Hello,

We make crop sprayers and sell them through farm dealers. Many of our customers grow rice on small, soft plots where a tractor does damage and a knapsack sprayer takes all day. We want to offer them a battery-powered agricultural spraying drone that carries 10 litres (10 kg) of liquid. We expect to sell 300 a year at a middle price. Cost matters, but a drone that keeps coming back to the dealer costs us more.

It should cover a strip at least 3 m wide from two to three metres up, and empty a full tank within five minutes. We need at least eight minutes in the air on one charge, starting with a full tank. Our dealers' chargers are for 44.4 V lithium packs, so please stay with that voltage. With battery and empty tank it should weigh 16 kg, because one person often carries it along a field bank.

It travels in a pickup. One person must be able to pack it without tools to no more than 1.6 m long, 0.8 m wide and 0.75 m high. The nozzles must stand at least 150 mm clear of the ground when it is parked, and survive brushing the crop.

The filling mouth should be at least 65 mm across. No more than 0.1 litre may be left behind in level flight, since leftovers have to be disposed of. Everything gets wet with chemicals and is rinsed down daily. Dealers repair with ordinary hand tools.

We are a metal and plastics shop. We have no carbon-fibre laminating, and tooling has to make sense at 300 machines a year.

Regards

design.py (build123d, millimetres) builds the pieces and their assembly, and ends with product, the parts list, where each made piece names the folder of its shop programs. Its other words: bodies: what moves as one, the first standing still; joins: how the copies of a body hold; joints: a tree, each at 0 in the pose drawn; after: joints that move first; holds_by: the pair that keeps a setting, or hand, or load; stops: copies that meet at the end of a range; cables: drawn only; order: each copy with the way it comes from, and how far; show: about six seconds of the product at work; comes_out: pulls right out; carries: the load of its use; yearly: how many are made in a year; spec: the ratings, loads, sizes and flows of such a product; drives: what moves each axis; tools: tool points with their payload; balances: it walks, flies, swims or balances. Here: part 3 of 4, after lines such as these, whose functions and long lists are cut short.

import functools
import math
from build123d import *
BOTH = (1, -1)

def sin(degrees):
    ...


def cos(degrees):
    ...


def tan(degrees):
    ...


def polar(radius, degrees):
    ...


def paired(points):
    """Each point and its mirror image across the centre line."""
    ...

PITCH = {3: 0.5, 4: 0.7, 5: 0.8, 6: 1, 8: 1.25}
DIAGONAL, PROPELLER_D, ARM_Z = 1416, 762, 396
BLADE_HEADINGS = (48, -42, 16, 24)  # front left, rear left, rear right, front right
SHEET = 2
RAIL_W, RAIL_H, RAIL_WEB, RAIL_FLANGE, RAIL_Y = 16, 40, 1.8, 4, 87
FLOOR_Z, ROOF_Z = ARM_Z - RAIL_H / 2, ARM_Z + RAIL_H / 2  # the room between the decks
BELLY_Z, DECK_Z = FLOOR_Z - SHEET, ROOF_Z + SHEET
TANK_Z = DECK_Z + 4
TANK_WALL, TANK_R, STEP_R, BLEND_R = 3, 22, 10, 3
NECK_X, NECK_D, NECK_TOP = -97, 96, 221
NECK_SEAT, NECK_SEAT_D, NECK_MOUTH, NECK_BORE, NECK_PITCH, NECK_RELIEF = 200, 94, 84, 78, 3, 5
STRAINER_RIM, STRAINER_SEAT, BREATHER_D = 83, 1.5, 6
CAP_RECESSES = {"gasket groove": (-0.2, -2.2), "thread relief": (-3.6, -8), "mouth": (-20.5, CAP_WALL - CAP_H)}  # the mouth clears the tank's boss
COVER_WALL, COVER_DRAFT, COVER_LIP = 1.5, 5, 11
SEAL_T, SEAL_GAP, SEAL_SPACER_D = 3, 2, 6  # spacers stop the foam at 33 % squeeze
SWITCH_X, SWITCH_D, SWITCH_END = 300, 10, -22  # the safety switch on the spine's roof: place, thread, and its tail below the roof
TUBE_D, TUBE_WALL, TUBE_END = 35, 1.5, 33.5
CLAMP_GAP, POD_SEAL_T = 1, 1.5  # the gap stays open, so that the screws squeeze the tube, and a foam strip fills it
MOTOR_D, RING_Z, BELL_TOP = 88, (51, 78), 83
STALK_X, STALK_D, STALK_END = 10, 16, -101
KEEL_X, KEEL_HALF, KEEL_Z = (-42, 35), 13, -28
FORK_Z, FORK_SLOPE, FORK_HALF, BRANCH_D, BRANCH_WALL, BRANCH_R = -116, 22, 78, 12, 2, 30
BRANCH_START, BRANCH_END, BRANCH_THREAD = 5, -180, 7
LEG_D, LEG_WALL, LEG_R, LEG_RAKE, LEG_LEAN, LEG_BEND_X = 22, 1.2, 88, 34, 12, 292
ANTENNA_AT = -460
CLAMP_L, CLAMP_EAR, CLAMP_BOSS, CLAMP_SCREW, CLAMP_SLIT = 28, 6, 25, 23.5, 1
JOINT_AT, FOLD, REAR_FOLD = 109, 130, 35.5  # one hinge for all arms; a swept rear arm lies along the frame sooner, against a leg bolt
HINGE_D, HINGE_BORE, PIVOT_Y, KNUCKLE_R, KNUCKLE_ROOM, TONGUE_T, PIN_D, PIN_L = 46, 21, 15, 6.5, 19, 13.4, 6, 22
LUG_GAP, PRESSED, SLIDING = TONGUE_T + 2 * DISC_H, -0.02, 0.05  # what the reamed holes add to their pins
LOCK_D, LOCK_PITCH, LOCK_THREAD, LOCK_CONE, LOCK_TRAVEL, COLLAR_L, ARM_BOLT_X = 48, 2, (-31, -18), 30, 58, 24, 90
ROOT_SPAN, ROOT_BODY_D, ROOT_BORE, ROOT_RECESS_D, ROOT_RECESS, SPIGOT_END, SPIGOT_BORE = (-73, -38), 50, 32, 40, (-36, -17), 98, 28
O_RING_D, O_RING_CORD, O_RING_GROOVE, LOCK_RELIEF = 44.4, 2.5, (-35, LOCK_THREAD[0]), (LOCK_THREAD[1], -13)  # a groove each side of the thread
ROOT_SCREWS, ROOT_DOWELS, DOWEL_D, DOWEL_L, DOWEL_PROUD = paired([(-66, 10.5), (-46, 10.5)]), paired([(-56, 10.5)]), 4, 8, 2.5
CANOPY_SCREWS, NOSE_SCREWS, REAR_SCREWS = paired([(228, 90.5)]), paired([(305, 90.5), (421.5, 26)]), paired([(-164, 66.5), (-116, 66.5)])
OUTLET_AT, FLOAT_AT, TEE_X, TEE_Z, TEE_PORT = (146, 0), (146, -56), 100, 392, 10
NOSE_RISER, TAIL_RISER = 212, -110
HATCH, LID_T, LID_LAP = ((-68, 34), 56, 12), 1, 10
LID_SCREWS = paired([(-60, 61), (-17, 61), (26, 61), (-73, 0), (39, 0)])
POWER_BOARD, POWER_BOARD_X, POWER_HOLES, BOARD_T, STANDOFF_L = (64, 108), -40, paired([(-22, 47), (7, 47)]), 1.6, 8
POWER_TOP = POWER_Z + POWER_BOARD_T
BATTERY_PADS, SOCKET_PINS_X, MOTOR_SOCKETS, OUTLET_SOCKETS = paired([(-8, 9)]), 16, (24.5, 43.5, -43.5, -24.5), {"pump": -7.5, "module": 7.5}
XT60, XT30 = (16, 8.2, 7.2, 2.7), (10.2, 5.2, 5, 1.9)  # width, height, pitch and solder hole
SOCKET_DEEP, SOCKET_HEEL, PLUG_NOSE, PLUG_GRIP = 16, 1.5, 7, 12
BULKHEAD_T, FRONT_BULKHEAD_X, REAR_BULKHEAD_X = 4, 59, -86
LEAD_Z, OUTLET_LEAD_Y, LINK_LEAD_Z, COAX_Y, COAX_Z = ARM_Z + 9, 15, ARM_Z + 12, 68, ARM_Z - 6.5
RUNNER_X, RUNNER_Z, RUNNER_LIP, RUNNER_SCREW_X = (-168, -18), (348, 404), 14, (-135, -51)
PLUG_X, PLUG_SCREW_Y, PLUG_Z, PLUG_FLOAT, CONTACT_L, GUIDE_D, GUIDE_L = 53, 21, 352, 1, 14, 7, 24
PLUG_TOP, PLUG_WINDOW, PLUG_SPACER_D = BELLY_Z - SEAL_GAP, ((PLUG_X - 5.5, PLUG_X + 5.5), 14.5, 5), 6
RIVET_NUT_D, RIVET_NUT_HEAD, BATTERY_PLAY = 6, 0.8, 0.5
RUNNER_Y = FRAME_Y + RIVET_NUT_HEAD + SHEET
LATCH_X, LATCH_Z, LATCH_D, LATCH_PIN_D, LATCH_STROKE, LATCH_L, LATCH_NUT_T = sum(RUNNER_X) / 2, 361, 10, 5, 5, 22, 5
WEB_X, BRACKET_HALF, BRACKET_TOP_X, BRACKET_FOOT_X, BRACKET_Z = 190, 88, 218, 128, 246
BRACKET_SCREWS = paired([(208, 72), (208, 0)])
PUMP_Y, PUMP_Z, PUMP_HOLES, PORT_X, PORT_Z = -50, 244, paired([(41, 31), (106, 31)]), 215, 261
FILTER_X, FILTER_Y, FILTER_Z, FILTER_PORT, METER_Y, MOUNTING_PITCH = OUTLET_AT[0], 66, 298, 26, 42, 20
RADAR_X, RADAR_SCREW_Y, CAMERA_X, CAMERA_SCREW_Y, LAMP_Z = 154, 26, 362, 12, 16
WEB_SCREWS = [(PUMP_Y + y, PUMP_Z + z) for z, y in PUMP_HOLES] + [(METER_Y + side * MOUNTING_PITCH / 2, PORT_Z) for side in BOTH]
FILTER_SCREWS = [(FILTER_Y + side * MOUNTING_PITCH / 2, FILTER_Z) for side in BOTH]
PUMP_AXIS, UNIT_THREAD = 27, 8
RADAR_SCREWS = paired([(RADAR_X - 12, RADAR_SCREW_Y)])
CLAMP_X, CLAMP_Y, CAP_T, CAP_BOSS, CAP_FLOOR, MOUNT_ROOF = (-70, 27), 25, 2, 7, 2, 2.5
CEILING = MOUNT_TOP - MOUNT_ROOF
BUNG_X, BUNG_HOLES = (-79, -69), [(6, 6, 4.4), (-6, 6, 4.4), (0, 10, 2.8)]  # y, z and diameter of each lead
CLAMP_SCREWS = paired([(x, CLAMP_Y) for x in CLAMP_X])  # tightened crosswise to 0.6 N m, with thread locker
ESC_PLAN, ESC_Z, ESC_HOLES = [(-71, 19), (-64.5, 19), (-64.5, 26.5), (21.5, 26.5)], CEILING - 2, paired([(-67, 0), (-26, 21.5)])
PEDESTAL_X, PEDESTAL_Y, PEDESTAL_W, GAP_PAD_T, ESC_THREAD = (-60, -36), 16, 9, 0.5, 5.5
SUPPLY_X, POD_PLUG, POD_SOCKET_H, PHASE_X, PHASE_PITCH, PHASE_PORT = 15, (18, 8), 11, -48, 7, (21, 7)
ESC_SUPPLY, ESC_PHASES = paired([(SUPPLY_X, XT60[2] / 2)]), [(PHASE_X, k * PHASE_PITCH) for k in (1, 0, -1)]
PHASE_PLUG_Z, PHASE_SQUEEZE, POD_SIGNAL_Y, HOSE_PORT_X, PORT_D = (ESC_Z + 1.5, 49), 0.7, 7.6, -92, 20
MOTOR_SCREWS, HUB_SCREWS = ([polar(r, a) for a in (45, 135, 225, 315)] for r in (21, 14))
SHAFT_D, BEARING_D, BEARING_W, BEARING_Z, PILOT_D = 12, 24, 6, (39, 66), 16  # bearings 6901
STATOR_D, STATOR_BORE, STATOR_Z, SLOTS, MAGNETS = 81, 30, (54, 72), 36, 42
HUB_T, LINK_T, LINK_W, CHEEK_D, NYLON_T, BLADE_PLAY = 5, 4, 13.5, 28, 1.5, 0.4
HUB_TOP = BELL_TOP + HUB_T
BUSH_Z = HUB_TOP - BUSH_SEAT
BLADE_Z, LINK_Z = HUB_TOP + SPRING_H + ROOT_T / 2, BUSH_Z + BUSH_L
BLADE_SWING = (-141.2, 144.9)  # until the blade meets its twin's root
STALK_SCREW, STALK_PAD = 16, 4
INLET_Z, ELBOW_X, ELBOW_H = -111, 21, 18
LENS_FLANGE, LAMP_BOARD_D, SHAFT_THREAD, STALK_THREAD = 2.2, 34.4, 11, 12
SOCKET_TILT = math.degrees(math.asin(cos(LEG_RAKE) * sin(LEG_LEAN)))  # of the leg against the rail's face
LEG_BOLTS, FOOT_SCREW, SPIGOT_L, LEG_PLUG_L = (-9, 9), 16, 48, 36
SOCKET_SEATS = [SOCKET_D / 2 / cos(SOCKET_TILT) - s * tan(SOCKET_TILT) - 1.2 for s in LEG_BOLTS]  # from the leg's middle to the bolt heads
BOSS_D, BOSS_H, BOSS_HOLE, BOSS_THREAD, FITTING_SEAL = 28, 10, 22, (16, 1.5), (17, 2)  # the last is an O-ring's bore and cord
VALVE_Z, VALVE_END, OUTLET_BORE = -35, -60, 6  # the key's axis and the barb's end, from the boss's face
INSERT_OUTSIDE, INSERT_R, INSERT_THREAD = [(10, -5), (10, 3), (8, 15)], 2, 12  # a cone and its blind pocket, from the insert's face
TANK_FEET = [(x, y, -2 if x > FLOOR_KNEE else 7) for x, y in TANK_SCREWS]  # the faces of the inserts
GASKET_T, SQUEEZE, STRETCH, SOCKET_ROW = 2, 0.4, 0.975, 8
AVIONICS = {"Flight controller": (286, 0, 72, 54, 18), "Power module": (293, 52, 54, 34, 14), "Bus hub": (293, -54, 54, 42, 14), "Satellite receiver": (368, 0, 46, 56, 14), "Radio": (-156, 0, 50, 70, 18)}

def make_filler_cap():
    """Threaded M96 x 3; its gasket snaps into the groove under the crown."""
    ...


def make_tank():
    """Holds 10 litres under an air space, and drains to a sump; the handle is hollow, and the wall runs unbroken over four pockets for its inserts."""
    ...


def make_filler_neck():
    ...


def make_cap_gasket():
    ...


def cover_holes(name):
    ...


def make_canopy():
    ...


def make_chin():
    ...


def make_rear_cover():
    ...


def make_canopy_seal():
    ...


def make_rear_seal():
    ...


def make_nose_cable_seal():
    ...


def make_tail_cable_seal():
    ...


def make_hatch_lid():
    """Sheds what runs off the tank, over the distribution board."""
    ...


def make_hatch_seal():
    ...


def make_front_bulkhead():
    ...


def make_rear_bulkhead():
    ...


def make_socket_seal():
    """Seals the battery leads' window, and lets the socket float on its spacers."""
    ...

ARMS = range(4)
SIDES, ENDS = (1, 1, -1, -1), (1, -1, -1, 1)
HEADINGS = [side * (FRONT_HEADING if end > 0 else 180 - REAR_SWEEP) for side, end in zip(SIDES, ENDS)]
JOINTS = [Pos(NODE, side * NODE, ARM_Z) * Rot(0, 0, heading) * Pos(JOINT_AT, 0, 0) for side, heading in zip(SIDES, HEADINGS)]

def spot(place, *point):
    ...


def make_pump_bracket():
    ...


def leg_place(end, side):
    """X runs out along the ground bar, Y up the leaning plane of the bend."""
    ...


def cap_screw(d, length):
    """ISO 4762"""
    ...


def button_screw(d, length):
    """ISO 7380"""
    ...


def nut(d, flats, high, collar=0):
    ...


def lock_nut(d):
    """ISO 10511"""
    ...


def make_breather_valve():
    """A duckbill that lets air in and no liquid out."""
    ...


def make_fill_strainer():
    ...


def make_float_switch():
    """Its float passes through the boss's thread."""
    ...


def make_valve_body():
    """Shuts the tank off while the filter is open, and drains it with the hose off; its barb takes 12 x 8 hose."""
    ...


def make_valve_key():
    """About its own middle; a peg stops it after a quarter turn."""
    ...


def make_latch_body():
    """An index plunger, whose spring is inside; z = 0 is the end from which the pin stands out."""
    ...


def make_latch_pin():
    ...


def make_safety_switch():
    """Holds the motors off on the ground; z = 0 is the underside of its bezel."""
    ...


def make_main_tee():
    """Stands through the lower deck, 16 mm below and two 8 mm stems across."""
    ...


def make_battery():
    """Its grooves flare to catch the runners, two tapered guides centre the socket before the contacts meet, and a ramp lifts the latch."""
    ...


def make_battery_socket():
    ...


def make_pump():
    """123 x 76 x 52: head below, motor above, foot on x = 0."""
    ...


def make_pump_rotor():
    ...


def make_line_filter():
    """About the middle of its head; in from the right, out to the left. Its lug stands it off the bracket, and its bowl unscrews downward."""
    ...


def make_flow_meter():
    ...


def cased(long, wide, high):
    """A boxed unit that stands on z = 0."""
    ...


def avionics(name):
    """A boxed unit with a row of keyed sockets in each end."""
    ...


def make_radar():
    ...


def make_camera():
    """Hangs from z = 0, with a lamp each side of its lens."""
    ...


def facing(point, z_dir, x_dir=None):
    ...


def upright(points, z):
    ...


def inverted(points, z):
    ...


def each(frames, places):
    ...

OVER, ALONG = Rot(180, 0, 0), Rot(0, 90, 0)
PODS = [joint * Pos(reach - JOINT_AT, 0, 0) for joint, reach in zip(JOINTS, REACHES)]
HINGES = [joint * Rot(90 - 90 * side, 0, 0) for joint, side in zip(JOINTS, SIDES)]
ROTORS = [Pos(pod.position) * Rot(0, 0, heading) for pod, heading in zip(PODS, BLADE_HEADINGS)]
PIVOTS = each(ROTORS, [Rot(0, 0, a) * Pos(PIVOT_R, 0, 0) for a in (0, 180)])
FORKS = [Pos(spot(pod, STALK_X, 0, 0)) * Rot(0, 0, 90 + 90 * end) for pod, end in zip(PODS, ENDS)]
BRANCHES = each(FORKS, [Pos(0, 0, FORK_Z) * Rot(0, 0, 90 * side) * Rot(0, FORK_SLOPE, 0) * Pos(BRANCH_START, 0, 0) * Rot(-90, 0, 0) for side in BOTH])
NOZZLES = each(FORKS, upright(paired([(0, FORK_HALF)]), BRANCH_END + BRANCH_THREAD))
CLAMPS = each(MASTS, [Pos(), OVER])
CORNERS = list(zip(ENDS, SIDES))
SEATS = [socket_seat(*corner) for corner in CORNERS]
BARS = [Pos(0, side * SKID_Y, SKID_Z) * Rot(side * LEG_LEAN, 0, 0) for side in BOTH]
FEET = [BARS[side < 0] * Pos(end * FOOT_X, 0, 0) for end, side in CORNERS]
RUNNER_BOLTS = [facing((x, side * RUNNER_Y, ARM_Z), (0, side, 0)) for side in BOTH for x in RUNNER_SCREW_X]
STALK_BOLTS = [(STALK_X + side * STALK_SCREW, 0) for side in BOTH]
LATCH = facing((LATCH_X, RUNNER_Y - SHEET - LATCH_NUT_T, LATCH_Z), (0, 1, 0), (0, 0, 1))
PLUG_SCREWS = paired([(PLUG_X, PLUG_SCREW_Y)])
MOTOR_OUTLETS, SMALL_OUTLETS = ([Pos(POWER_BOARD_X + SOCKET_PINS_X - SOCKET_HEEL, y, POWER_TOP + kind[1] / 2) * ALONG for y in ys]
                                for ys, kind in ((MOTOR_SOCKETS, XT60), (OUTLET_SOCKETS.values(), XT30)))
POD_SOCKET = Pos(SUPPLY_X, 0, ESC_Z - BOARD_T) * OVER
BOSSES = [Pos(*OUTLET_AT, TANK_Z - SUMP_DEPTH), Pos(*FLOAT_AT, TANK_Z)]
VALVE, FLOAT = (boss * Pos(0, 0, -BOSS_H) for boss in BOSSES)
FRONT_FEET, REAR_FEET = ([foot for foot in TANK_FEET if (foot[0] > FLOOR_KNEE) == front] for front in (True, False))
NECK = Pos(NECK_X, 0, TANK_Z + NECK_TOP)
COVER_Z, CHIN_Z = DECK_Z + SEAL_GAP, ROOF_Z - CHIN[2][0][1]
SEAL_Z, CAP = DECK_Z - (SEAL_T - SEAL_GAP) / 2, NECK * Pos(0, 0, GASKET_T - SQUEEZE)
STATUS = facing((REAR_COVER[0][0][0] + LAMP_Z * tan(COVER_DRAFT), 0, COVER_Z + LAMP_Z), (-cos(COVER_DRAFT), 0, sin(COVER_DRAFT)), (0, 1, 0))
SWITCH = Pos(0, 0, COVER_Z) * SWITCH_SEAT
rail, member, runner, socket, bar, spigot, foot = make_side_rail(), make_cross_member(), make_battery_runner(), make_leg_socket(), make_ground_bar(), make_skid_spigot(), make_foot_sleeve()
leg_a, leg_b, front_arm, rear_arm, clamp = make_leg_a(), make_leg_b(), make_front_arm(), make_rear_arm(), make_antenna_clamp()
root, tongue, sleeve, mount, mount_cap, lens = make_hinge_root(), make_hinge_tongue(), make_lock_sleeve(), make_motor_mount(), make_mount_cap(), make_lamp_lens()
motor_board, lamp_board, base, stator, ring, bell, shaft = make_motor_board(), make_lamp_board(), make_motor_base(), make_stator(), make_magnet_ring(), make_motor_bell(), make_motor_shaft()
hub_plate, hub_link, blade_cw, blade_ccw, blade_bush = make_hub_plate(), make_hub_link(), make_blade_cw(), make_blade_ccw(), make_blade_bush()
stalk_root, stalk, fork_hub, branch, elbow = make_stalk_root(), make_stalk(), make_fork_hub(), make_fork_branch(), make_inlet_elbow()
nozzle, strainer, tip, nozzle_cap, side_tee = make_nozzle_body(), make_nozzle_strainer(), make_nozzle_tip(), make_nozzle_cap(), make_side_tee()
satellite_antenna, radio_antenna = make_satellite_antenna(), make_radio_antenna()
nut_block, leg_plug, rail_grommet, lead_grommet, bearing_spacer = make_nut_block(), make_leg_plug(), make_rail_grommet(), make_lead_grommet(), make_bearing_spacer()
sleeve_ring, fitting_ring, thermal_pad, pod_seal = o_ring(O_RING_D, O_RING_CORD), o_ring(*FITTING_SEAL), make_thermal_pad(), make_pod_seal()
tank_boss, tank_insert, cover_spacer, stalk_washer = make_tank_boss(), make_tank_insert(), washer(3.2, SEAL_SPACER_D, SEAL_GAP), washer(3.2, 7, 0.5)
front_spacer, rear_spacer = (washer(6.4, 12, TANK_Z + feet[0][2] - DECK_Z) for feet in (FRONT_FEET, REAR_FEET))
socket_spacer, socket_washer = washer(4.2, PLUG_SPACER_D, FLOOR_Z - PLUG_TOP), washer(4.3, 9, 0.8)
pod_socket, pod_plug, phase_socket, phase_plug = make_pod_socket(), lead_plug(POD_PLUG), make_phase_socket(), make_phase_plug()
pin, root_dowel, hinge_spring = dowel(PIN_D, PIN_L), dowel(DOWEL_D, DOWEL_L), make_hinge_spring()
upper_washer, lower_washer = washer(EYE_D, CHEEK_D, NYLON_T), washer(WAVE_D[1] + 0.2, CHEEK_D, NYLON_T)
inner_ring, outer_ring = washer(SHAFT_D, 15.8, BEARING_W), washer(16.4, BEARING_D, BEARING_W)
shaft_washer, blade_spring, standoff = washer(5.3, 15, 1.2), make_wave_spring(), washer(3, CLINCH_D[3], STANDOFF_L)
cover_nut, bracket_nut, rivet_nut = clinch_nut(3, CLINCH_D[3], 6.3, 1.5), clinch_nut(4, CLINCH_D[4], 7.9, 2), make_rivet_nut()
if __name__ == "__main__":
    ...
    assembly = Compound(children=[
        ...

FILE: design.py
        facing((FRONT_BULKHEAD_X, 0, ARM_Z), (1, 0, 0), (0, 1, 0)) * make_front_bulkhead(),  # Front bulkhead-1
        facing((REAR_BULKHEAD_X, 0, ARM_Z), (1, 0, 0), (0, 1, 0)) * make_rear_bulkhead(),  # Rear bulkhead-1
        Pos(0, 0, SEAL_Z) * make_hatch_seal(),  # Hatch seal-1
        Pos(0, 0, COVER_Z) * make_hatch_lid(),  # Hatch lid-1
        *[p * button_screw(3, 8) for p in upright(LID_SCREWS, COVER_Z + LID_T)],  # Lid screw
        *[facing((sum(RUNNER_X) / 2, side * RUNNER_Y, ARM_Z), (0, -side, 0), (side, 0, 0)) * runner for side in BOTH],  # Battery runner
        *[p * button_screw(4, 12) for p in RUNNER_BOLTS],  # Runner screw
        *[p * Pos(0, 0, -SHEET - RIVET_NUT_HEAD) * rivet_nut for p in RUNNER_BOLTS],  # Runner nut
        Pos() * make_battery(),  # Battery-1
        Pos() * make_battery_socket(),  # Battery socket-1
        Pos(0, 0, PLUG_TOP + SEAL_Z - DECK_Z) * make_socket_seal(),  # Socket seal-1
        *[p * socket_spacer for p in upright(PLUG_SCREWS, PLUG_TOP)],  # Socket spacer
        *[p * socket_washer for p in upright(PLUG_SCREWS, FLOOR_Z)],  # Socket washer
        *[p * button_screw(4, 12) for p in upright(PLUG_SCREWS, FLOOR_Z + 0.8)],  # Socket screw
        LATCH * make_latch_body(),  # Latch body-1
        LATCH * make_latch_pin(),  # Latch pin-1
        *[LATCH * Pos(0, 0, z) * nut(LATCH_D, 16, LATCH_NUT_T) for z in (0, LATCH_NUT_T + SHEET)],  # Latch nut
        *[p * Rot(0, SOCKET_TILT, 0) * socket for p in SEATS],  # Leg socket
        *[leg_place(*corner) * leg_a for corner in CORNERS[0::2]],  # Leg A
        *[leg_place(*corner) * leg_b for corner in CORNERS[1::2]],  # Leg B
        *[p * Pos(s, 0, z) * cap_screw(5, 45) for p in SEATS for s, z in zip(LEG_BOLTS, SOCKET_SEATS)],  # Leg bolt
        *[p * Rot(0, SOCKET_TILT, 0) * leg_plug for p in SEATS],  # Leg plug
        *[p * bar for p in BARS],  # Ground bar
        *[p * Rot(0, -90, 0) * spigot for p in FEET],  # Skid spigot
        *[p * foot for p in FEET],  # Foot sleeve
        *[p * Pos(end * FOOT_SCREW, 0, LEG_D / 2) * cap_screw(4, 6) for p in FEET for end in BOTH],  # Foot screw
        *[p * root for p in HINGES],  # Hinge root
        *[p * cap_screw(4, 8) for p in each(JOINTS, inverted(ROOT_SCREWS, BELLY_Z - ARM_Z)) + each(JOINTS, upright(ROOT_SCREWS, DECK_Z - ARM_Z))],  # Root screw
        *[p * Pos(0, 0, RAIL_H / 2 + DOWEL_PROUD - DOWEL_L) * root_dowel for p in each(each(JOINTS, [Pos(), OVER]), upright(ROOT_DOWELS, 0))],  # Root dowel
        *[p * Pos(0, PIVOT_Y, -PIN_L / 2) * pin for p in HINGES],  # Hinge pin
        *[p * Pos(0, PIVOT_Y, z) * hinge_spring for p in HINGES for z in (-LUG_GAP / 2, TONGUE_T / 2)],  # Hinge spring
        *[p * Pos(sum(O_RING_GROOVE) / 2, 0, 0) * ALONG * sleeve_ring for p in JOINTS],  # Sleeve O-ring
        *[p * tongue for p in HINGES],  # Hinge tongue
        *[p * ALONG * sleeve for p in JOINTS],  # Lock sleeve
        *[PODS[arm] * front_arm for arm in (0, 3)],  # Front arm
        *[PODS[arm] * rear_arm for arm in (1, 2)],  # Rear arm
        *[p * Pos(ARM_BOLT_X, 0, TUBE_D / 2) * cap_screw(5, 45) for p in JOINTS],  # Arm bolt
        *[p * Pos(ARM_BOLT_X, 0, -TUBE_D / 2) * OVER * lock_nut(5) for p in JOINTS],  # Arm nut
        *[p * clamp for p in CLAMPS],  # Antenna clamp
        *[p * Pos(0, CLAMP_SCREW, CLAMP_EAR) * cap_screw(3, 12) for p in CLAMPS],  # Antenna screw
        *[p * Pos(0, 0, CLAMP_BOSS) * satellite_antenna for p in CLAMPS[0::2]],  # Satellite antenna
        *[p * Pos(0, 0, CLAMP_BOSS) * radio_antenna for p in CLAMPS[1::2]],  # Radio antenna
        *[p * Pos(BUNG_X[0], 0, 0) * ALONG * lead_grommet for p in PODS],  # Lead grommet
        *[p * mount for p in PODS],  # Motor mount
        *[p * mount_cap for p in PODS],  # Mount cap
        *[p * Pos(0, 0, -POD_SEAL_T / 2) * pod_seal for p in each(PODS, [Pos(), OVER])],  # Pod seal
        *[p * cap_screw(4, 16) for p in each(PODS, inverted(CLAMP_SCREWS, -CLAMP_GAP / 2 - CAP_BOSS))],  # Mount screw
        *[p * Pos(0, 0, ESC_Z) * OVER * motor_board for p in PODS],  # Motor board
        *[p * button_screw(3, 6) for p in each(PODS, inverted(ESC_HOLES, ESC_Z - BOARD_T))],  # Motor board screw
        *[p * Pos(sum(PEDESTAL_X) / 2, side * PEDESTAL_Y, ESC_Z) * thermal_pad for p in PODS for side in BOTH],  # Thermal pad
        *[p * POD_SOCKET * pod_socket for p in PODS],  # Pod socket
        *[p * POD_SOCKET * Pos(0, 0, POD_SOCKET_H) * pod_plug for p in PODS],  # Pod plug
        *[p * phase_socket for p in PODS],  # Phase socket
        *[p * phase_plug for p in PODS],  # Phase plug
        *[p * Pos(TUBE_END, 0, 0) * ALONG * lamp_board for p in PODS],  # Lamp board
        *[PODS[arm] * Pos(TUBE_END + BOARD_T, 0, 0) * ALONG * lens for arm in (0, 3)],  # Red lens
        *[PODS[arm] * Pos(TUBE_END + BOARD_T, 0, 0) * ALONG * lens for arm in (1, 2)],  # Green lens
        *[p * base for p in PODS],  # Motor base
        *[p * button_screw(4, 10) for p in each(PODS, inverted(MOTOR_SCREWS, CEILING))],  # Motor screw
        *[p * stator for p in PODS],  # Stator
        *[p * Pos(0, 0, z) * outer_ring for p in PODS for z in BEARING_Z],  # Bearing outer ring
        *[p * Pos(0, 0, z) * inner_ring for p in PODS for z in BEARING_Z],  # Bearing inner ring
        *[p * Pos(0, 0, BEARING_Z[0] + BEARING_W) * bearing_spacer for p in ROTORS],  # Bearing spacer
        *[p * ring for p in ROTORS],  # Magnet ring
        *[p * bell for p in ROTORS],  # Motor bell
        *[p * shaft for p in ROTORS],  # Motor shaft
        *[p * Pos(0, 0, BEARING_Z[0]) * OVER * shaft_washer for p in ROTORS],  # Shaft washer
        *[p * Pos(0, 0, BEARING_Z[0] - 1.2) * OVER * button_screw(5, 10) for p in ROTORS],  # Shaft screw
        *[p * Pos(0, 0, BELL_TOP) * hub_plate for p in ROTORS],  # Hub plate
        *[p * button_screw(3, 12) for p in each(ROTORS, upright(HUB_SCREWS, HUB_TOP))],  # Hub screw
        *[p * Pos(0, 0, BUSH_Z) * blade_bush for p in PIVOTS],  # Blade bush
        *[p * Pos(0, 0, HUB_TOP) * lower_washer for p in PIVOTS],  # Lower blade washer
        *[p * Pos(0, 0, LINK_Z - NYLON_T) * upper_washer for p in PIVOTS],  # Upper blade washer
        *[PIVOTS[k] * Pos(0, 0, BLADE_Z) * blade_cw for k in (0, 1, 4, 5)],  # Propeller blade CW
        *[PIVOTS[k] * Pos(0, 0, BLADE_Z) * blade_ccw for k in (2, 3, 6, 7)],  # Propeller blade CCW
        *[p * Pos(0, 0, LINK_Z) * hub_link for p in ROTORS],  # Hub link
        *[p * Pos(0, 0, HUB_TOP) * blade_spring for p in PIVOTS],  # Blade wave spring
        *[p * Pos(0, 0, BELL_TOP) * OVER * lock_nut(6) for p in PIVOTS],  # Blade nut
        *[p * Pos(0, 0, LINK_Z + LINK_T) * cap_screw(6, 30) for p in PIVOTS],  # Blade screw
        *[p * Pos(STALK_X, 0, KEEL_Z) * stalk_root for p in PODS],  # Stalk root
        *[p * button_screw(3, 12) for p in each(PODS, inverted(STALK_BOLTS, KEEL_Z - STALK_PAD - 0.5))],  # Stalk screw
        *[p * stalk_washer for p in each(PODS, inverted(STALK_BOLTS, KEEL_Z - STALK_PAD))],  # Stalk washer
        *[p * lock_nut(3) for p in each(PODS, upright(STALK_BOLTS, KEEL_Z + CAP_FLOOR))],  # Stalk nut
        *[p * stalk for p in FORKS],  # Stalk
        *[p * fork_hub for p in FORKS],  # Fork hub
        *[p * Pos(0, 0, INLET_Z) * elbow for p in FORKS],  # Inlet elbow
        *[p * branch for p in BRANCHES],  # Fork branch
        *[p * nozzle for p in NOZZLES],  # Nozzle body
        *[p * strainer for p in NOZZLES],  # Nozzle strainer
        *[p * tip for p in NOZZLES],  # Nozzle tip
        *[p * nozzle_cap for p in NOZZLES],  # Nozzle cap
        Pos(0, 0, TANK_Z) * make_tank(),  # Tank-1
        Pos(NECK_X, 0, TANK_Z) * make_filler_neck(),  # Filler neck-1
        *[Pos(x, y, TANK_Z + z) * tank_insert for x, y, z in TANK_FEET],  # Tank insert
        *[Pos(x, y, DECK_Z) * front_spacer for x, y, _ in FRONT_FEET],  # Front tank spacer
        *[Pos(x, y, DECK_Z) * rear_spacer for x, y, _ in REAR_FEET],  # Rear tank spacer
        *[Pos(x, y, BELLY_Z) * OVER * cap_screw(6, 55) for x, y, _ in FRONT_FEET],  # Front tank screw
        *[Pos(x, y, BELLY_Z) * OVER * cap_screw(6, 65) for x, y, _ in REAR_FEET],  # Rear tank screw
        NECK * Pos(0, 0, -STRAINER_SEAT) * make_fill_strainer(),  # Fill strainer-1
        CAP * Pos(0, 0, -GASKET_T) * make_cap_gasket(),  # Cap gasket-1
        CAP * make_filler_cap(),  # Filler cap-1
        CAP * make_breather_valve(),  # Breather valve-1
        *[p * tank_boss for p in BOSSES],  # Tank boss
        *[p * Pos(0, 0, (SQUEEZE - FITTING_SEAL[1]) / 2) * fitting_ring for p in (VALVE, FLOAT)],  # Fitting O-ring
        VALVE * make_valve_body(),  # Tank valve-1
        VALVE * Pos(0, 0, VALVE_Z) * make_valve_key(),  # Valve key-1
        FLOAT * make_float_switch(),  # Float switch-1
        Pos() * make_pump_bracket(),  # Pump bracket-1
        *[p * bracket_nut for p in upright(BRACKET_SCREWS, FLOOR_Z)],  # Bracket nut
        *[p * button_screw(4, 8) for p in inverted(BRACKET_SCREWS, BELLY_Z - SHEET)],  # Bracket screw
        Pos(WEB_X + SHEET, PUMP_Y, PUMP_Z) * make_pump(),  # Pump-1
        Pos(WEB_X + SHEET + PUMP_AXIS, PUMP_Y, PUMP_Z) * make_pump_rotor(),  # Pump rotor-1
        Pos(PORT_X, METER_Y, PORT_Z) * make_flow_meter(),  # Flow meter-1
        *[facing((WEB_X, *at), (-1, 0, 0)) * button_screw(4, 8) for at in WEB_SCREWS],  # Pump screw
        Pos(FILTER_X, FILTER_Y, FILTER_Z) * make_line_filter(),  # Line filter-1
        *[facing((WEB_X + SHEET, *at), (1, 0, 0)) * button_screw(4, 8) for at in FILTER_SCREWS],  # Filter screw
        Pos(TEE_X, 0, 0) * make_main_tee(),  # Main tee-1

        Pos(TEE_X, 0, BELLY_Z) * OVER * nut(16, 24, 8),  # Tee nut-1
        *[Pos(TEE_X, 0, TEE_Z) * Rot(0, 0, a) * side_tee for a in (0, 180)],  # Side tee
        Pos(RADAR_X, 0, BRACKET_Z) * OVER * make_radar(),  # Height radar-1
        *[p * button_screw(4, 8) for p in upright(RADAR_SCREWS, BRACKET_Z + SHEET)],  # Radar screw
        Pos(*AVIONICS["Flight controller"][:2], DECK_Z) * avionics("Flight controller"),  # Flight controller-1
        Pos(*AVIONICS["Power module"][:2], DECK_Z) * avionics("Power module"),  # Power module-1
        Pos(*AVIONICS["Bus hub"][:2], DECK_Z) * avionics("Bus hub"),  # Bus hub-1
        Pos(*AVIONICS["Satellite receiver"][:2], DECK_Z) * avionics("Satellite receiver"),  # Satellite receiver-1
        Pos(*AVIONICS["Radio"][:2], DECK_Z) * avionics("Radio"),  # Radio-1
        Pos(0, 0, ROOF_Z - SEAL_T) * make_nose_cable_seal(),  # Nose cable seal-1
        Pos(0, 0, ROOF_Z - SEAL_T) * make_tail_cable_seal(),  # Tail cable seal-1
        Pos(0, 0, SEAL_Z) * make_canopy_seal(),  # Canopy seal-1
        *[p * cover_spacer for p in upright(cover_holes("canopy") + REAR_SCREWS + LID_SCREWS, DECK_Z)],  # Cover spacer
        Pos(0, 0, COVER_Z) * make_canopy(),  # Canopy-1
        SWITCH * make_safety_switch(),  # Safety switch-1
        SWITCH * Pos(0, 0, -COVER_WALL - LATCH_NUT_T) * nut(SWITCH_D, 16, LATCH_NUT_T),  # Switch nut-1
        Pos(0, 0, ROOF_Z) * OVER * make_chin(),  # Chin-1
        *[p * button_screw(3, 12) for p in upright(cover_holes("canopy"), COVER_Z + COVER_WALL)],  # Canopy screw
        *[p * lock_nut(3) for p in inverted(NOSE_SCREWS, ROOF_Z - COVER_WALL)],  # Chin nut
        Pos(CAMERA_X, 0, CHIN_Z) * make_camera(),  # Camera-1
        *[p * button_screw(3, 8) for p in upright(paired([(CAMERA_X, CAMERA_SCREW_Y)]), CHIN_Z + COVER_WALL)],  # Camera screw
        Pos(0, 0, SEAL_Z) * make_rear_seal(),  # Rear seal-1
        Pos(0, 0, COVER_Z) * make_rear_cover(),  # Rear cover-1
        *[p * cover_nut for p in inverted(REAR_SCREWS + LID_SCREWS, ROOF_Z)],  # Cover nut
        *[p * button_screw(3, 8) for p in upright(REAR_SCREWS, COVER_Z + COVER_WALL)],  # Cover screw
        STATUS * cased(64, 22, 5),  # Status lamp-1
    ])


# Cables and hoses

ARM_NAMES = ("front left", "rear left", "rear right", "front right")
HOSE, RED, BLACK, SIGNAL = "#c9c6b4 plastic", "#b01818 rubber", "black rubber", "dark grey rubber"


def route(d, finish, *corners):
    """A cable through corners, each a point on the frame or (body, point), bent at a little over three diameters."""
    bodies, points = zip(*((c[0], Vector(c[1])) if isinstance(tuple(c)[0], str) else ("frame", Vector(c)) for c in corners))
    runs = [b - a for a, b in zip(points, points[1:])]
    ways = [run.normalized() for run in runs]
    wants = [0, *(max(3.4 * d * tan(a.get_angle(b) / 2), 3) for a, b in zip(ways, ways[1:])), 0]
    shares = [min(1, 0.99 * run.length / max(wants[k] + wants[k + 1], 0.01)) for k, run in enumerate(runs)]
    through = [(bodies[0], points[0], ways[0])]
    for k in range(1, len(runs)):
        back = wants[k] * min(shares[k - 1], shares[k])
        for point, way in ((points[k] - ways[k - 1] * back, ways[k - 1]), (points[k] + ways[k] * back, ways[k])):
            if (point - through[-1][1]).length > 1.5 and (point - points[-1]).length > 1.5:
                through.append((bodies[k], point, way))
    through.append((bodies[-1], points[-1], ways[-1]))
    return {"d": d, "finish": finish, "through": [[body, [round(v, 2) for v in point], [round(v, 4) for v in way]] for body, point, way in through]}


def in_pod(arm, *points):
    return [(f"{ARM_NAMES[arm]} arm", spot(PODS[arm], *point)) for point in points]


def down_arm(arm, y, z, waves=0):
    """A lane along the arm's bore and through its hinge, to the corner before the rail; waves give it slack."""
    slack = [(-215 - 45 * k, y, 9 * (-1) ** k) for k in range(waves)] + [(-215 - 45 * waves, y, z)] * (waves > 0)
    return [*in_pod(arm, (-170, y, z), *slack), (f"{ARM_NAMES[arm]} arm", spot(JOINTS[arm], 30, y, z)), spot(JOINTS[arm], -30, y, z), spot(JOINTS[arm], ROOT_SPAN[0] - 15, y, z)]


def plug(unit, end, y):
    x, middle, long, _, _ = AVIONICS[unit]
    return Vector(x + end * (long / 2 - 1), middle + y, DECK_Z + SOCKET_ROW)


def up_to(unit, y, z):
    """From height z up through the nose's cable seal, into a unit's rear socket."""
    end = plug(unit, -1, y)
    return [(NOSE_RISER, end.Y, z), (NOSE_RISER, end.Y, end.Z), end]


def plug_end(outlet, y=0):
    return spot(outlet, 0, y, SOCKET_DEEP + PLUG_GRIP)


def arm_cables(arm):
    """Folding draws out 50 mm of hose and 24 mm of lead at a front arm, 14 and 7 at a rear one. The leads dip in the tube's end, so that the pod's plug can be lifted out."""
    side, front, body = SIDES[arm], ENDS[arm] > 0, f"{ARM_NAMES[arm]} arm"
    gripped = [[(x, y, z) for x in (BUNG_X[1] + 17, BUNG_X[0] - 14)] for y, z, _ in BUNG_HOLES]
    pod_plug = ESC_Z - BOARD_T - POD_SOCKET_H - PLUG_GRIP
    for k, (pole, colour) in enumerate(zip(BOTH, (RED, BLACK))):
        high, end = -2.3 * pole, plug_end(MOTOR_OUTLETS[arm], pole * XT60[2] / 2)
        lane, level = down_arm(arm, 5 * side, high), LEAD_Z + high
        yield route(4.4, colour, *in_pod(arm, (*ESC_SUPPLY[k], pod_plug), (*ESC_SUPPLY[k], -9), (-22, 5 * pole, -9), *gripped[k], (-130, 5 * side, 4.5 + high)), *lane,
                    (lane[-1].X, end.Y, level), (FRONT_BULKHEAD_X - 14, end.Y, level), end + (12, 0, 0), end)
    for x, y in ESC_PHASES:
        z = PHASE_PLUG_Z[1] - 4.5
        yield route(3, BLACK, *in_pod(arm, (x + PHASE_PORT[1] / 2 + PHASE_SQUEEZE, y, z), (x + 10, y, z), (x + 16, y, STATOR_Z[0] - 3)))
    yield route(2.4, SIGNAL, *in_pod(arm, (SUPPLY_X, -POD_SIGNAL_Y, pod_plug), (SUPPLY_X, -POD_SIGNAL_Y, -2), (TUBE_END - 7, 0, -9), (TUBE_END, 0, -9)))
    lane = down_arm(arm, 8.8 * side, 0)
    yield route(2.8, SIGNAL, *in_pod(arm, (SUPPLY_X, POD_SIGNAL_Y, pod_plug), (SUPPLY_X, POD_SIGNAL_Y, 0), (-10, POD_SIGNAL_Y, 0), *gripped[2], (-135, 10 * side, 9)), *lane,
                (lane[-1].X, side * 76, ARM_Z), (lane[-1].X - 3, side * 60, FLOOR_Z + 5), *up_to("Flight controller", side * (12 + 4 * ENDS[arm]), FLOOR_Z + 7))
    inlet, tee_x = spot(FORKS[arm], ELBOW_X, 0, INLET_Z + ELBOW_H), TEE_X + ENDS[arm] * TEE_PORT
    bight = [(117, side * 21, ARM_Z + 9), (200, side * 21, TEE_Z - 1), (200, side * 70, TEE_Z - 3), (tee_x, side * 70, TEE_Z - 2)] if front else [(tee_x, side * 54, TEE_Z)]
    yield route(8, HOSE, (body, inlet), (body, inlet + (0, 0, 18)), *in_pod(arm, (HOSE_PORT_X + 22, 0, -36), (HOSE_PORT_X - 18, 0, -1)),
                *down_arm(arm, -6.3 * side, 0, 0 if front else 6), *bight, (tee_x, side * 42, TEE_Z))
    for face in () if front else BOTH:
        lane = down_arm(arm, 4 * side, 6.5 * face)[1:]
        start = [*in_pod(arm, (ANTENNA_AT, 0, face * (CLAMP_BOSS - 7)), (ANTENNA_AT, 0, 6.5 * face), (ANTENNA_AT - 50, 4 * side, 6.5 * face)), *lane]
        if face > 0:
            end = plug("Satellite receiver", -1, 20 * side)
            yield route(2.4, BLACK, *start, (lane[-1].X + 5, side * 74, ARM_Z + 8), (lane[-1].X + 8, side * 58, ROOF_Z - 3), (122, side * 38, ROOF_Z - 3), (165, side * 38, ROOF_Z - 3), (190, side * 30, ROOF_Z - 6),
                        (NOSE_RISER, side * 30, ARM_Z + 4), (NOSE_RISER, side * 30, end.Z), (326, side * 30, end.Z), end - (7, 0, 0), end)
        else:
            end = plug("Radio", 1, 16 * side)
            yield route(2.4, BLACK, *start, (lane[-1].X, side * COAX_Y, COAX_Z), (REAR_BULKHEAD_X - 10, side * COAX_Y, COAX_Z), (TAIL_RISER, end.Y, ARM_Z), (TAIL_RISER, end.Y, end.Z), end)


def past_sump(outlet, side):
    """From a fused outlet through the front bulkhead, over the tees and round the tank's sump."""
    end, high = plug_end(outlet), ROOF_Z - 2.8
    return [end, end + (14, 0, 0), (FRONT_BULKHEAD_X - 14, side * OUTLET_LEAD_Y, ARM_Z), (FRONT_BULKHEAD_X + 12, side * OUTLET_LEAD_Y, ARM_Z), (92, side * OUTLET_LEAD_Y, high), (108, side * OUTLET_LEAD_Y, high),
            (130, side * 32, high), (165, side * 32, high)]


def frame_cables():
    for (x, y), colour in zip(BATTERY_PADS, (RED, BLACK)):
        x, z = POWER_BOARD_X + x, POWER_TOP
        yield route(7, colour, (PLUG_X, y, PLUG_TOP), (PLUG_X, y, z + 24), (x, y, z + 24), (x, y, z))
    loop = FILTER_Y + FILTER_PORT + 40
    yield route(12, BLACK, spot(VALVE, 0, 0, VALVE_END), (*OUTLET_AT, FILTER_Z), (FILTER_X, FILTER_Y - FILTER_PORT, FILTER_Z))
    yield route(12, BLACK, (FILTER_X, FILTER_Y + FILTER_PORT, FILTER_Z), (FILTER_X, loop, FILTER_Z), (PORT_X, loop, PORT_Z), (PORT_X, METER_Y + 23, PORT_Z))
    yield route(12, BLACK, (PORT_X, METER_Y - 23, PORT_Z), (PORT_X, PUMP_Y + 44, PORT_Z))
    yield route(12, BLACK, (PORT_X, PUMP_Y - 44, PORT_Z), (PORT_X, PUMP_Y - 83, PORT_Z), (TEE_X + 40, PUMP_Y - 83, PORT_Z + 15), (TEE_X, 0, BELLY_Z - 60), (TEE_X, 0, FLOOR_Z - 16))
    low, high, way, pump_top = FLOOR_Z + 11, ROOF_Z - 2.8, 237, PUMP_Z + 123
    yield route(5, BLACK, *past_sump(SMALL_OUTLETS[0], -1), (190, -22, ARM_Z + 8), (way, -22, ARM_Z + 8), (way - 1, PUMP_Y, ARM_Z), (way - 1, PUMP_Y, pump_top))
    yield route(4, BLACK, *past_sump(SMALL_OUTLETS[1], 1), *up_to("Power module", -8, ARM_Z))
    yield route(2.8, SIGNAL, (way - 8, PUMP_Y + 8, pump_top), (way - 8, PUMP_Y + 8, low - 3), *up_to("Bus hub", 12, low + 3))
    yield route(2.4, SIGNAL, spot(FLOAT, 0, 0, -6), (*FLOAT_AT, ARM_Z + 1), *up_to("Bus hub", -12, ARM_Z + 4))
    yield route(2.8, SIGNAL, (PORT_X + 8, METER_Y, PORT_Z + 16), (PORT_X + 8, METER_Y, PORT_Z + 40), (way - 8, METER_Y, BELLY_Z - 20), (way - 8, METER_Y, ARM_Z), (way - 8, -50, ARM_Z), *up_to("Bus hub", 4, ARM_Z + 3))
    yield route(3, SIGNAL, (RADAR_X + 36, 10, BRACKET_Z - 9), (way, 10, BRACKET_Z - 9), (way, 10, low), (way + 7, -20, low), (way + 7, -60, low), *up_to("Bus hub", -4, low + 4))
    yield route(4, SIGNAL, (CAMERA_X - 12, 0, CHIN_Z - 32), (CAMERA_X - 30, 0, CHIN_Z - 32), (CAMERA_X - 50, 0, CHIN_Z - 5), (way, 20, CHIN_Z - 5), (way, 20, low), (way, 52, low + 3), *up_to("Power module", 0, ARM_Z))
    radio = plug("Radio", 1, 0)
    yield route(4, SIGNAL, radio, (TAIL_RISER, 0, radio.Z), (TAIL_RISER, 0, LINK_LEAD_Z), (80, 0, LINK_LEAD_Z), (106, 0, high), (130, 26, high), (162, 26, high), (190, 0, ARM_Z + 2),
                *up_to("Flight controller", 0, ARM_Z))
    yield route(2.4, SIGNAL, STATUS.position, STATUS.position + (4, 0, 0), plug("Radio", -1, 0) + (-1, 0, 8))
    for unit, y, own in (("Power module", 0, 16), ("Bus hub", 4, -16)):
        a, b = plug(unit, 1, y), plug("Flight controller", 1, own)
        yield route(4, SIGNAL, a, (b.X + 16, a.Y, a.Z + 6), (b.X + 16, b.Y, b.Z + 6), b)
    yield route(4, SIGNAL, plug("Flight controller", 1, 0), plug("Satellite receiver", -1, 4))
    end = plug("Flight controller", 1, 8)
    yield route(2.4, SIGNAL, spot(SWITCH, 0, 0, SWITCH_END), spot(SWITCH, 0, 0, SWITCH_END - 10), end + (12, 0, 30), end + (12, 0, 0), end)


# The list of pieces

def made(names, material, finish, **more):
    return {name: {"folder": name.lower().replace(" ", "_"), "material": material, "finish": finish, **more} for name in names.split(", ")}


def standard(names, what, **more):
    return {name: {"bought": what, **more} for name in names.split(", ")}


def unit(names, what, grams, finish="black plastic", **more):
    return standard(names, what, grams=grams, finish=finish, **more)


def thread(male, d, pitch, start, along, length):
    return {"male": male, "d": d, "pitch": pitch, "from": list(start), "to": list(Vector(start) + Vector(along) * length)}


def tapped(d, points, along):
    return [thread(False, d, PITCH[d], point, along, UNIT_THREAD) for point in points]


ABOVE, BELOW, AHEAD, ASTERN = (0, 0, 1), (0, 0, -1), (1, 0, 0), (-1, 0, 0)
ANODISED, PAINTED, YELLOW, WINE = "#15171b anodised", "#15171b paint", "#d6b06c plastic", "#5e1428 plastic"
MOTOR = "frameless brushless motor 8118, 36 slots, 42 magnets, 100 rpm/V, 44 V, 53 A peak"
PUMP = "diaphragm pump with brushless motor 44 to 61 V 60 W, 5 L/min, 0.35 MPa, IP67, with its controller"
PLUNGER, VALVE_UNIT, AMBER = "spring index plunger M10 x 1, 5 mm pin, 5 mm stroke, with pull knob", "quarter-turn shut-off valve M16 x 1.5 to 8 mm barb", "#d8a018 plastic"
BRANCH_TIP = spot(BRANCHES[0].inverse() * NOZZLES[0], 0, 0, -BRANCH_THREAD)
PIECES = {
    **made("Lower deck, Upper deck", "aluminium 7075-T6", ANODISED),
    **made("Battery runner, Pump bracket, Hatch lid", "aluminium 5052-H32", ANODISED),
    **made("Side rail, Cross member, Antenna clamp, Leg socket", "aluminium 6063-T6", ANODISED),
    **made("Leg A, Leg B, Ground bar, Front arm, Rear arm, Hinge tongue, Motor base, Motor bell, Hub plate, Hub link, Skid spigot", "aluminium 6061-T6", ANODISED),
    **made("Nut block, Leg plug", "aluminium 6061-T6", ANODISED),
    **made("Hinge root", "aluminium 6061-T6", ANODISED, threads=[thread(True, LOCK_D, LOCK_PITCH, (LOCK_THREAD[0], 0, 0), AHEAD, LOCK_THREAD[1] - LOCK_THREAD[0])]),
    **made("Lock sleeve", "aluminium 6061-T6", ANODISED, threads=[thread(False, LOCK_D, LOCK_PITCH, (0, 0, LOCK_THREAD[0]), ABOVE, LOCK_RELIEF[0] - LOCK_THREAD[0])]),
    **made("Stalk", "aluminium 6061-T6", ANODISED, threads=[thread(False, 12, 1, (0, 0, STALK_END), ABOVE, STALK_THREAD)]),
    **made("Fork hub", "aluminium 6061-T6", ANODISED, threads=[thread(True, 12, 1, (0, 0, STALK_END + 2), ABOVE, 8), *(
        thread(False, 12, 1, spot(FORKS[0].inverse() * p, 0, 0, 0), (0, side * cos(FORK_SLOPE), -sin(FORK_SLOPE)), BRANCH_THREAD) for p, side in zip(BRANCHES, BOTH))]),
    **made("Fork branch", "aluminium 6061-T4", ANODISED, threads=[thread(True, 12, 1, (0, 0, 0), AHEAD, BRANCH_THREAD), thread(True, 12, 1, BRANCH_TIP, (-sin(FORK_SLOPE), -cos(FORK_SLOPE), 0), BRANCH_THREAD)]),
    **made("Motor mount, Mount cap", "aluminium A380", PAINTED),
    **made("Motor shaft, Bearing spacer, Blade bush", "stainless steel 303", "stainless steel"),
    **made("Propeller blade CW, Propeller blade CCW", "PA6-GF30", "#1b1d22 plastic"),
    **made("Red lens", "PC", "#d8505a plastic", folder="lamp_lens"),
    **made("Green lens", "PC", "#48d890 plastic", folder="lamp_lens"),
    **made("Tank", "HDPE", YELLOW),
    **made("Filler neck", "HDPE", YELLOW, threads=[thread(True, NECK_D, NECK_PITCH, (0, 0, NECK_TOP), BELOW, NECK_TOP - NECK_SEAT - NECK_RELIEF)]),
    **made("Filler cap", "PP", YELLOW, threads=[thread(False, NECK_D, NECK_PITCH, (0, 0, CAP_RECESSES["thread relief"][1]), BELOW, CAP_RECESSES["thread relief"][1] - CAP_RECESSES["mouth"][0])]),
    **made("Tank boss", "HDPE", YELLOW, threads=[thread(False, *BOSS_THREAD, (0, 0, -BOSS_H), ABOVE, BOSS_H + TANK_WALL)]),
    **made("Canopy, Chin", "ASA", WINE),
    **made("Rear cover", "ASA", "#1b1d22 plastic"),
    **made("Foot sleeve, Stalk root, Rail grommet, Lead grommet", "rubber EPDM", "black rubber"),
    **made("Canopy seal, Rear seal, Nose cable seal, Tail cable seal, Hatch seal, Socket seal, Pod seal, Front bulkhead, Rear bulkhead", "foam", "black rubber"),  # closed-cell EPDM
    **made("Cap gasket", "rubber FKM", "black rubber"),
    **made("Power board, Motor board, Lamp board", "FR4", "green plastic"),
    **standard("Power board screw, Motor board screw", "ISO7380 M3x6"),
    **standard("Lid screw, Camera screw, Cover screw", "ISO7380 M3x8"),
    **standard("Hub screw, Stalk screw, Canopy screw", "ISO7380 M3x12"),
    **standard("Deck screw", "ISO7380 M4x6"),
    **standard("Bracket screw, Pump screw, Filter screw, Radar screw", "ISO7380 M4x8"),
    **standard("Motor screw", "ISO7380 M4x10"),
    **standard("Runner screw, Socket screw", "ISO7380 M4x12"),
    **standard("Shaft screw", "ISO7380 M5x10"),
    **standard("Antenna screw", "ISO4762 M3x12"),
    **standard("Foot screw", "ISO4762 M4x6"),
    **standard("Root screw", "ISO4762 M4x8"),
    **standard("Mount screw", "ISO4762 M4x16"),
    **standard("Arm bolt, Leg bolt", "ISO4762 M5x45"),
    **standard("Blade screw", "ISO4762 M6x30 12.9"),
    **standard("Front tank screw", "ISO4762 M6x55"),
    **standard("Rear tank screw", "ISO4762 M6x65"),
    **standard("Stalk nut, Chin nut", "ISO10511 M3"),
    **standard("Arm nut", "ISO10511 M5"),
    **standard("Blade nut", "ISO10511 M6"),
    **standard("Latch nut, Switch nut", "ISO4035 M10x1"),
    **standard("Tee nut", "ISO4035 M16x1.5"),
    **standard("Cover nut", "CLINCH M3"),
    **standard("Bracket nut", "CLINCH M4"),
    **standard("Standoff", "STANDOFF M3x8"),
    **standard("Hinge pin", "ISO2338 6x22"),
    **standard("Root dowel", "ISO2338 4x8"),
    **standard("Stalk washer", "ISO7089 M3"),
    **standard("Socket washer", "ISO7089 M4"),
    **standard("Sleeve O-ring", "ORING 44.4x2.5"),
    **standard("Fitting O-ring", "ORING 17x2", material="rubber FKM"),
    **unit("Upper blade washer", "nylon thrust washer 10.2 x 28 x 1.5", 0.9, "white plastic", material="PA6"),
    **unit("Lower blade washer", "nylon thrust washer 16.2 x 28 x 1.5", 0.7, "white plastic", material="PA6"),
    **unit("Blade wave spring", "single-turn wave spring 16 x 11.3, 2.3 mm free, 63 N/mm", 0.3, "stainless steel", material="stainless spring steel 301"),
    **unit("Hinge spring", "DIN 2093 disc spring 12.5 x 6.2 x 0.7, 1 mm free, 600 N at 0.8", 0.5, "stainless steel", material="stainless spring steel 301"),
    **unit("Front tank spacer", "spacer 6.4 x 12 x 2", 1.3, "stainless steel", material="stainless steel 304"),
    **unit("Rear tank spacer", "spacer 6.4 x 12 x 11", 7, "stainless steel", material="stainless steel 304"),
    **unit("Socket spacer", "spacer 4.2 x 6 x 4", 0.5, "stainless steel", material="stainless steel 304"),
    **unit("Cover spacer", "spacer 3.2 x 6 x 2", 0.3, "stainless steel", material="stainless steel 304"),
    **unit("Thermal pad", "self-adhesive thermal gap pad 24 x 9, 0.5 thick as squeezed, 5 W/mK", 0.4, "grey rubber", material="silicone"),
    **unit("Breather valve", "duckbill valve for a 6 mm hole", 0.4, "black rubber", material="rubber FKM"),
    **unit("Latch body", PLUNGER, 8, "stainless steel", material="stainless steel 303", threads=[thread(True, LATCH_D, 1, (0, 0, 0), ABOVE, LATCH_L)]),
    **unit("Latch pin", PLUNGER, 9),
    **unit("Tank valve", VALVE_UNIT, 15, material="PP", threads=[thread(True, *BOSS_THREAD, (0, 0, 0), ABOVE, BOSS_H)]),
    **unit("Valve key", VALVE_UNIT, 4, material="PP"),
    **unit("Motor socket", "XT60PW board socket 60 A", 6, AMBER),
    **unit("Motor plug", "XT60 plug 60 A", 4, AMBER),
    **unit("Outlet socket", "XT30PW board socket 30 A", 2, AMBER),
    **unit("Outlet plug", "XT30 plug 30 A", 1, AMBER),
    **unit("Pod socket", "board socket, two poles of 60 A and four signal poles", 4, AMBER),
    **unit("Pod plug", "plug, two poles of 60 A and four signal poles", 4, AMBER),
    **unit("Phase socket", "board header, three 3.5 mm pins of 60 A", 3, "brass"),
    **unit("Phase plug", "sealed rubber plug, three poles of 60 A", 5, "black rubber", material="rubber EPDM"),
    **standard("Bearing outer ring, Bearing inner ring", "BEARING 6901"),
    **unit("Shaft washer", "ISO 7093 large washer 5.3 x 15", 1.4, "stainless steel", material="stainless steel 304"),
    **unit("Tank insert", "spin-weld insert, HDPE with a blind stainless M6 nut", 8, "white plastic", material="HDPE", threads=[thread(False, 6, 1, (0, 0, 0), ABOVE, INSERT_THREAD)]),
    **unit("Runner nut", "rivet nut M4", 1.2, "stainless steel", material="stainless steel 304", threads=[thread(False, 4, 0.7, (0, 0, RIVET_NUT_HEAD), BELOW, 8.8)]),
    **unit("Stator", MOTOR, 320, "copper"),
    **unit("Magnet ring", MOTOR, 130, PAINTED),
    **unit("Battery", "lithium battery pack 12S 44.4 V 16 Ah with protection board, thermistor and 200 A slow fuse at its positive terminal", 4200, "#85828a plastic"),
    **unit("Safety switch", "sealed latching push switch M10 x 1, IP67", 8, "#b01818 plastic", threads=[thread(True, SWITCH_D, 1, (0, 0, -10), ABOVE, 10)]),
    **unit("Battery socket", "anti-spark battery socket 60 V 150 A, 300 A peak, with guide bores", 55, threads=tapped(4, [(*at, PLUG_TOP) for at in PLUG_SCREWS], BELOW)),
    **unit("Pump", PUMP, 310, threads=tapped(4, [(0, y, z) for z, y in PUMP_HOLES], AHEAD)),
    **unit("Pump rotor", PUMP, 80, "stainless steel"),
    **unit("Flow meter", "turbine flow meter 5 V, 12 mm ports", 35, threads=tapped(4, [(WEB_X + SHEET - PORT_X, side * MOUNTING_PITCH / 2, 0) for side in BOTH], AHEAD)),
    **unit("Line filter", "line strainer 50 mesh, 12 mm ports", 45, threads=tapped(4, [(WEB_X - FILTER_X, side * MOUNTING_PITCH / 2, 0) for side in BOTH], ASTERN)),
    **unit("Main tee", "bulkhead reducing tee 12 to 8 mm", 14, material="acetal (POM)", threads=[thread(True, 16, 1.5, (0, 0, FLOOR_Z), BELOW, 16)]),
    **unit("Side tee", "push-in Y fitting 8 mm", 9, material="acetal (POM)"),
    **unit("Inlet elbow", "push-in swivel elbow M6 to 8 mm", 5, threads=[thread(True, 6, 1, (9, 0, 0), AHEAD, 5)]),
    **unit("Nozzle body", "nozzle body with 0.07 MPa anti-drip diaphragm", 12, threads=[thread(False, 12, 1, (0, 0, 0), BELOW, BRANCH_THREAD), thread(True, 16, 1.5, (0, 0, -25), BELOW, 9)]),
    **unit("Nozzle strainer", "tip strainer 80 mesh with gasket", 1),
    **unit("Nozzle tip", "spray tip 110-01", 1.5, "#3f6f4f plastic"),
    **unit("Nozzle cap", "nozzle cap", 3, threads=[thread(False, 16, 1.5, (0, 0, -27), BELOW, 10)]),
    **unit("Fill strainer", "filler strainer basket 82 mm", 16, "white plastic", material="PP"),
    **unit("Float switch", "reed float level sensor M16 x 1.5, fitted from outside", 12, "white plastic", threads=[thread(True, *BOSS_THREAD, (0, 0, 0), ABOVE, BOSS_H)]),
    **unit("Flight controller", "flight controller 5 V with inertial unit and barometer", 85, "dark grey paint"),
    **unit("Power module", "power module 60 V to 12 V 3 A and 5 V 3 A", 35),
    **unit("Bus hub", "CAN hub 12 V", 30),
    **unit("Satellite receiver", "two-antenna satellite receiver 5 V", 40),
    **unit("Radio", "radio link receiver 2.4 GHz 12 V", 55),
    **unit("Height radar", "height radar 24 GHz 12 V", 85, threads=tapped(4, [(x - RADAR_X, y, 0) for x, y in RADAR_SCREWS], ABOVE)),
    **unit("Camera", "pilot camera 12 V with two lamps", 55, threads=tapped(3, [(0, side * CAMERA_SCREW_Y, 0) for side in BOTH], BELOW)),
    **unit("Status lamp", "LED status lamp 5 V 0.5 W", 10, "#9a97ad plastic"),
    **unit("Satellite antenna", "helical satellite antenna, M8 stud", 22, threads=[thread(True, 8, 1.25, (0, 0, 0), BELOW, 7)]),
    **unit("Radio antenna", "whip antenna 2.4 GHz, M8 stud", 12, threads=[thread(True, 8, 1.25, (0, 0, 0), BELOW, 7)]),
}


# Bodies, joints and the order of assembly

def some(name, count, batch=0):
    """The names of one batch of copies."""
    return [f"{name}-{batch * count + k + 1}" for k in range(count)]


def on_arm(arm, names, count=1):
    return [copy for name in names.split(", ") for copy in some(name, count, arm)]


TUBES = ("Front arm-1", "Rear arm-1", "Rear arm-2", "Front arm-2")
LENSES = ("Red lens-1", "Green lens-1", "Green lens-2", "Red lens-2")
LEGS = ("Leg A-1", "Leg B-1", "Leg A-2", "Leg B-2")
BLADES = [f"Propeller blade {('CW', 'CCW')[arm % 2]}-{arm // 2 * 2 + k}" for arm in ARMS for k in (1, 2)]
SPINS = (-1, 1, -1, 1)
UNLOCKED = 360 * LOCK_TRAVEL / LOCK_PITCH
FOLDS = [FOLD if end > 0 else REAR_FOLD for end in ENDS]
STOWED = {f"{name} rotor": (heading - blades + 90) % 180 - 90 for name, heading, blades in zip(ARM_NAMES, HEADINGS, BLADE_HEADINGS)}  # blades along their arms


def outward(arm):
    return *polar(1, HEADINGS[arm]), 0


def arm_bodies(arm):
    name = ARM_NAMES[arm]
    mast = on_arm(arm - 1, "Antenna clamp, Antenna screw", 2) + on_arm(arm - 1, "Satellite antenna, Radio antenna") if ENDS[arm] < 0 else []
    return {
        f"{name} arm": [TUBES[arm], LENSES[arm], *mast, *on_arm(arm, "Mount screw, Motor screw", 4), *on_arm(arm, "Motor board screw", len(ESC_HOLES)),
                        *on_arm(arm, "Hinge tongue, Arm bolt, Arm nut, Lead grommet, Motor mount, Mount cap, Motor board, Lamp board, Motor base, Stator"),
                        *on_arm(arm, "Pod socket, Pod plug, Phase socket, Phase plug, Stalk root, Stalk, Fork hub, Inlet elbow"), *on_arm(arm, "Thermal pad, Pod seal", 2),
                        *on_arm(arm, "Bearing outer ring, Stalk screw, Stalk washer, Stalk nut, Fork branch, Nozzle body, Nozzle strainer, Nozzle tip, Nozzle cap", 2)],
        f"{name} sleeve": on_arm(arm, "Lock sleeve"),
        f"{name} bell": [*on_arm(arm, "Motor bell, Magnet ring, Motor shaft, Bearing spacer, Shaft washer, Shaft screw, Hub plate, Hub link"), *on_arm(arm, "Hub screw", 4),
                         *on_arm(arm, "Bearing inner ring, Blade bush, Lower blade washer, Upper blade washer, Blade wave spring, Blade screw, Blade nut", 2)],
        **{f"{name} blade {k + 1}": [BLADES[2 * arm + k]] for k in (0, 1)}}


def arm_joints(arm):
    name, behind = ARM_NAMES[arm], ARM_NAMES[1 if SIDES[arm] > 0 else 2]
    first = {f"{behind} lock": UNLOCKED, f"{behind} fold": REAR_FOLD} if ENDS[arm] > 0 else {}
    return [
        # The sleeve holds the arm open; the friction of the two disc springs keeps it folded
        {"name": f"{name} fold", "type": "hinge", "on": "frame", "moves": f"{name} arm", "at": spot(HINGES[arm], 0, PIVOT_Y, 0), "axis": [0, 0, SIDES[arm]], "range": [0, FOLDS[arm]],
         "after": {f"{name} lock": UNLOCKED, **STOWED, **first}, "holds_by": [*on_arm(arm, "Hinge tongue"), some("Hinge spring", 2, arm)[0]]},
        # The sleeve leaves the root's thread after seven turns and slides the rest, captive on the tube
        {"name": f"{name} lock", "type": "screw", "on": f"{name} arm", "moves": f"{name} sleeve", "at": JOINTS[arm].position, "axis": outward(arm), "pitch": LOCK_PITCH, "range": [0, UNLOCKED], "comes_out": True},
        {"name": f"{name} rotor", "type": "hinge", "on": f"{name} arm", "moves": f"{name} bell", "at": spot(PODS[arm], 0, 0, STATOR_Z[0]), "axis": ABOVE},
        # The wave spring under each blade presses it against its upper washer
        *({"name": f"{name} pivot {k + 1}", "type": "hinge", "on": f"{name} bell", "moves": f"{name} blade {k + 1}", "at": spot(PIVOTS[2 * arm + k], 0, 0, BLADE_Z), "axis": [0, 0, SPINS[arm]],
           "range": BLADE_SWING, "holds_by": [BLADES[2 * arm + k], some("Upper blade washer", 2, arm)[k]]} for k in (0, 1))]


def arm_joins(arm):
    n = arm + 1
    joins = [[f"Hinge pin-{n}", f"Hinge root-{n}", "press"], [f"Hinge tongue-{n}", TUBES[arm], "glue"], [f"Mount cap-{n}", TUBES[arm], "clamp"], [f"Lamp board-{n}", TUBES[arm], "glue"],
             [f"Lead grommet-{n}", TUBES[arm], "press"], [f"Stator-{n}", f"Motor base-{n}", "glue"], [f"Magnet ring-{n}", f"Motor bell-{n}", "glue"],
             [f"Motor shaft-{n}", f"Motor bell-{n}", "press"], [f"Stalk-{n}", f"Stalk root-{n}", "glue"]]
    joins += [[copy, f"Hinge root-{n}", "press"] for copy in some("Root dowel", 4, arm)] + [[copy, f"Motor board-{n}", "glue"] for copy in some("Thermal pad", 2, arm)]
    for kind, board in (("Pod", f"Motor board-{n}"), ("Phase", f"Motor board-{n}"), ("Motor", "Power board-1")):
        joins += [[f"{kind} socket-{n}", board, "solder"], [f"{kind} plug-{n}", f"{kind} socket-{n}", "press"]]
    joins += [[ring, f"Motor base-{n}", "press"] for ring in some("Bearing outer ring", 2, arm)]
    # Anaerobic resin locks the shaft screw, and seals and clocks the threads of the fork
    joins += [[f"Shaft screw-{n}", f"Motor shaft-{n}", "glue"], *([copy, f"Fork hub-{n}", "glue"] for copy in on_arm(arm, "Stalk, Inlet elbow") + on_arm(arm, "Fork branch", 2))]
    joins += [[*pair, "glue"] for pair in zip(some("Nozzle body", 2, arm), some("Fork branch", 2, arm))]
    return joins + [[half, TUBES[arm], "clamp"] for half in some("Antenna clamp", 2, arm - 1) if ENDS[arm] < 0]


def put(copies, way=None, travel=40):
    step = {"put": copies.split(", ") if isinstance(copies, str) else list(copies)}
    return step | {"from": list(way), "travel": travel} if way else step


def aside(name, steps, way, travel):
    return [{"group": name, "steps": steps}, put("@" + name, way, travel)]


def way_of(place, *direction):
    return tuple(spot(place, *direction) - place.position)
